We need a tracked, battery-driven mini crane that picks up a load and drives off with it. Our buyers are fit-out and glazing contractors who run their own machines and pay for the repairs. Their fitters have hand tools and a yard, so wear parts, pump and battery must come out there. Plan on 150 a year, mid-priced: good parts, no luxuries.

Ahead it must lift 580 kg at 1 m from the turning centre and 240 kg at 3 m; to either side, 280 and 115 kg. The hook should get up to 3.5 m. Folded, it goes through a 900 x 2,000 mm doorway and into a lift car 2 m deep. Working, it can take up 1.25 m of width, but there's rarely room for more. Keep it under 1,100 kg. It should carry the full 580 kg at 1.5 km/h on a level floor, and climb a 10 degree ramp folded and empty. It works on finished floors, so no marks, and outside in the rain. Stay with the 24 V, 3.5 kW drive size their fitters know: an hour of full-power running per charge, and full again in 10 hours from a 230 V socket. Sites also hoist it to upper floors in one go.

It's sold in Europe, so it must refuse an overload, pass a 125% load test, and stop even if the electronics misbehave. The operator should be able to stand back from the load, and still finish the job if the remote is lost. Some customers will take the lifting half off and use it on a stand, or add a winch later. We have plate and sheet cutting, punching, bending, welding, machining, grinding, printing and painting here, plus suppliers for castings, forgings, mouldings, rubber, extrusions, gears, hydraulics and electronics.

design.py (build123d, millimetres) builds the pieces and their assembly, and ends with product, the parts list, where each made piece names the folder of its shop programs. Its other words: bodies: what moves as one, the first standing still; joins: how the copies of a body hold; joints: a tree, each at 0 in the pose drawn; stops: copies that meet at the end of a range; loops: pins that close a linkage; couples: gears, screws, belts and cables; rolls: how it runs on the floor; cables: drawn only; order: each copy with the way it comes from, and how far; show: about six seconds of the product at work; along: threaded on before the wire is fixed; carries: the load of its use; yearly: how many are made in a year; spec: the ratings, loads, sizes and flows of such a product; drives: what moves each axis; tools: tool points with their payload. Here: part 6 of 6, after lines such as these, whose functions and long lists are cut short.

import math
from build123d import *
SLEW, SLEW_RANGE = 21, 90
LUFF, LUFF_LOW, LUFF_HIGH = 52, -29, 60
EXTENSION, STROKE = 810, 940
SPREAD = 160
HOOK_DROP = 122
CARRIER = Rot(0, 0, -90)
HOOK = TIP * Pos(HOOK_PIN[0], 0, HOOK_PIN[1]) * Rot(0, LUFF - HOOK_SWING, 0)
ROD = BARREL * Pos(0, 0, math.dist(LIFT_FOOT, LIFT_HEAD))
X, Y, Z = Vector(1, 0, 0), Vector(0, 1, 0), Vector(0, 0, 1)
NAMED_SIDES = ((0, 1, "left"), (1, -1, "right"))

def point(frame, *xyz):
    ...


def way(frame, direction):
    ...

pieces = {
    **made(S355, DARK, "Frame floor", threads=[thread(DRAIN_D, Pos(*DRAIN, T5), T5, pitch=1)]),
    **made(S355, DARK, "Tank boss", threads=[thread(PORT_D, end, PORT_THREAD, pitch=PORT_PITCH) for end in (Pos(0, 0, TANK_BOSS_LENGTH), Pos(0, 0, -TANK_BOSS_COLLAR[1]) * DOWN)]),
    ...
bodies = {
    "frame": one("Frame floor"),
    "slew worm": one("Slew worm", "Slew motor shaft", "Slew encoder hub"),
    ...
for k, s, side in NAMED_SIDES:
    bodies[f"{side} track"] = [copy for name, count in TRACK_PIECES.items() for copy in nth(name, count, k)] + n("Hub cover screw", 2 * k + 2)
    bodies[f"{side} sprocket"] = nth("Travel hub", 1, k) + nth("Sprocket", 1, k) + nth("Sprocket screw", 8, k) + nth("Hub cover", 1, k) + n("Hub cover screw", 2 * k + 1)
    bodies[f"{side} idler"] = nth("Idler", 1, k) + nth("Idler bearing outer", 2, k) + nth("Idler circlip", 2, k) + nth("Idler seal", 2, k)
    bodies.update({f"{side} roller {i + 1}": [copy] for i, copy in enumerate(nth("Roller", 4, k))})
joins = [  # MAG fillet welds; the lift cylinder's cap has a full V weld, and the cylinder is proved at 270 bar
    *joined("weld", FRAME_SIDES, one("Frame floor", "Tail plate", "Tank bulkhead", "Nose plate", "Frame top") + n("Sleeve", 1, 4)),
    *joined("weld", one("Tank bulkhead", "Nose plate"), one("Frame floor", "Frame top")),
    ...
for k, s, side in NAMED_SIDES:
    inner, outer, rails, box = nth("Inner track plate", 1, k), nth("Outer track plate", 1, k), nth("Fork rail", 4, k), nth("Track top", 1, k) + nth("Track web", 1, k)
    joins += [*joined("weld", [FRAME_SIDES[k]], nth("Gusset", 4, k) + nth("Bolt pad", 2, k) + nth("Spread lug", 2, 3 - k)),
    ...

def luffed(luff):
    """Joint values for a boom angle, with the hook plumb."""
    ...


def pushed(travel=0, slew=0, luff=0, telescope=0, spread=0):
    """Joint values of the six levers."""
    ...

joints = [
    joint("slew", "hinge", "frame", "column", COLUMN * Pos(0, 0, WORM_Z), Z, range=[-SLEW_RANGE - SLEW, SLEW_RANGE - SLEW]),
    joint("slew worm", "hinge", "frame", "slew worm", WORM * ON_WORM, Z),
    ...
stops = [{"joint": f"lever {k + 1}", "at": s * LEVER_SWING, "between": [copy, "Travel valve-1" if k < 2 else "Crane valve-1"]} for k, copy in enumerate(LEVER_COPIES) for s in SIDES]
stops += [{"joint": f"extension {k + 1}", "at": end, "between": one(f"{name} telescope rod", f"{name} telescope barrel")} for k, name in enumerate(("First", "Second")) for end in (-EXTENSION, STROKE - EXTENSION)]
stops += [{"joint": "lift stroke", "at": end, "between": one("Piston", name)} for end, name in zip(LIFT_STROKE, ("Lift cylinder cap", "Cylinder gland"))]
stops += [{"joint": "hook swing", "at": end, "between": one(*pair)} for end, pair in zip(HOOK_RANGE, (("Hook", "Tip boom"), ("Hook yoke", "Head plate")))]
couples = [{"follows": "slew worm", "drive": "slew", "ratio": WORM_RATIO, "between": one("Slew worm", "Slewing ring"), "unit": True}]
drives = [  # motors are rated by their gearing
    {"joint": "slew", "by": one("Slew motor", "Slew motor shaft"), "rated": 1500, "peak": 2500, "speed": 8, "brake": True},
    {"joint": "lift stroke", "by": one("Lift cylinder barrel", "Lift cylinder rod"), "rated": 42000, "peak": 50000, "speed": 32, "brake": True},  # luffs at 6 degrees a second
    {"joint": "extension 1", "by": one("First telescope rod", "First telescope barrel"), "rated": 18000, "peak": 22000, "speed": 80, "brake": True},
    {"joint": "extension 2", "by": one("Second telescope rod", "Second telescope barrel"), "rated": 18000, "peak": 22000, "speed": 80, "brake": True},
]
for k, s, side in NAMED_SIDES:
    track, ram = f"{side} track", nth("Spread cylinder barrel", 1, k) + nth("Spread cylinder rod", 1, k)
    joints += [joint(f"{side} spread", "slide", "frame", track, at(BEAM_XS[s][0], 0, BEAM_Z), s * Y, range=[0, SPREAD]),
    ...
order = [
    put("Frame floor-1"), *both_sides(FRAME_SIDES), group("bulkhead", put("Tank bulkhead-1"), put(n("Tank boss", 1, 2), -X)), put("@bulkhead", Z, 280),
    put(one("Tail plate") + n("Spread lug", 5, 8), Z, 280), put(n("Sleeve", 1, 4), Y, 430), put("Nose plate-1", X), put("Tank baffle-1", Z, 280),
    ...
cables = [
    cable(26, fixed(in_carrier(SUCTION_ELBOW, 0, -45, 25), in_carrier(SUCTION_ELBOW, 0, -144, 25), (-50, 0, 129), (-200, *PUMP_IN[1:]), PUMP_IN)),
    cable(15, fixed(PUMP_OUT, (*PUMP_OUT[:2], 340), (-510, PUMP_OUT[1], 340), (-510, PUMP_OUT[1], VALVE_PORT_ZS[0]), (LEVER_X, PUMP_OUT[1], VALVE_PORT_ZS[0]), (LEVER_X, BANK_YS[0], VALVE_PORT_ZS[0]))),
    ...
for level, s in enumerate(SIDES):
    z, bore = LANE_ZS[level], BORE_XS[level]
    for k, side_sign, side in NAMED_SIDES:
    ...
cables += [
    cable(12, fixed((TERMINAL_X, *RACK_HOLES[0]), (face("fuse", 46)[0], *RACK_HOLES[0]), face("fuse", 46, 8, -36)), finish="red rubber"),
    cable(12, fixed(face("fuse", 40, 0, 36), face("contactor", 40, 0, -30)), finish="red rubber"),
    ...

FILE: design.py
product = {
    "name": "Tracked mini crane, 580 kg, battery drive",
    "yearly": 150,
    "pieces": pieces,
    "bodies": bodies,
    "joins": joins,
    "joints": joints,
    "stops": stops,
    "loops": [{"between": ["lift rod", "boom"], "at": point(ROD, 0, 0, 0), "axis": way(ROD, Y)}],
    "couples": couples,
    "drives": drives,
    "rolls": {"along": way(CARRIER, X), "wheels": [[f"{side} drive", f"Sprocket-{k + 1}"] for k, _, side in NAMED_SIDES]},
    "tools": [{"on": "Hook-1", "at": point(HOOK, 0, 0, -HOOK_DROP - 17), "payload_kg": 240}],  # ahead at the full 3 m, and 580 kg within 1 m; over the side, on spread tracks, 115 and 280 kg
    "carries": [{"on": ["Hook-1"], "newtons": 3140}],
    "cables": cables,
    "order": order,
    "show": [
        {"move": {"left spread": SPREAD, "right spread": SPREAD, **luffed(LUFF_HIGH - 2), **pushed(luff=-1, spread=1)}, "seconds": 1},
        {"move": {"slew": -70, **luffed(5), **pushed(slew=1, luff=1)}, "seconds": 1.5},
        {"move": {"slew": -SLEW, **luffed(35), "extension 1": -EXTENSION, **pushed(slew=-1, luff=-1, telescope=-1)}, "seconds": 1},
        {"move": {"extension 2": -EXTENSION, **pushed(telescope=-1)}, "seconds": 0.6},
        {"move": {"roll": 500, **pushed(travel=1)}, "seconds": 1},
        {"move": {"slew": 30, **luffed(LUFF), "extension 1": STROKE - EXTENSION, **pushed(slew=-1, luff=-1, telescope=1)}, "seconds": 1},
        {"move": {"extension 2": 0, **pushed(telescope=1)}, "seconds": 0.6},
    ],
    "spec": {"grams": 920000, "volts": 24, "watts": 3500, "use": "vehicle, outdoor", "loads": [{"in": "Lift cylinder barrel-1", "bar": 180}]},
}
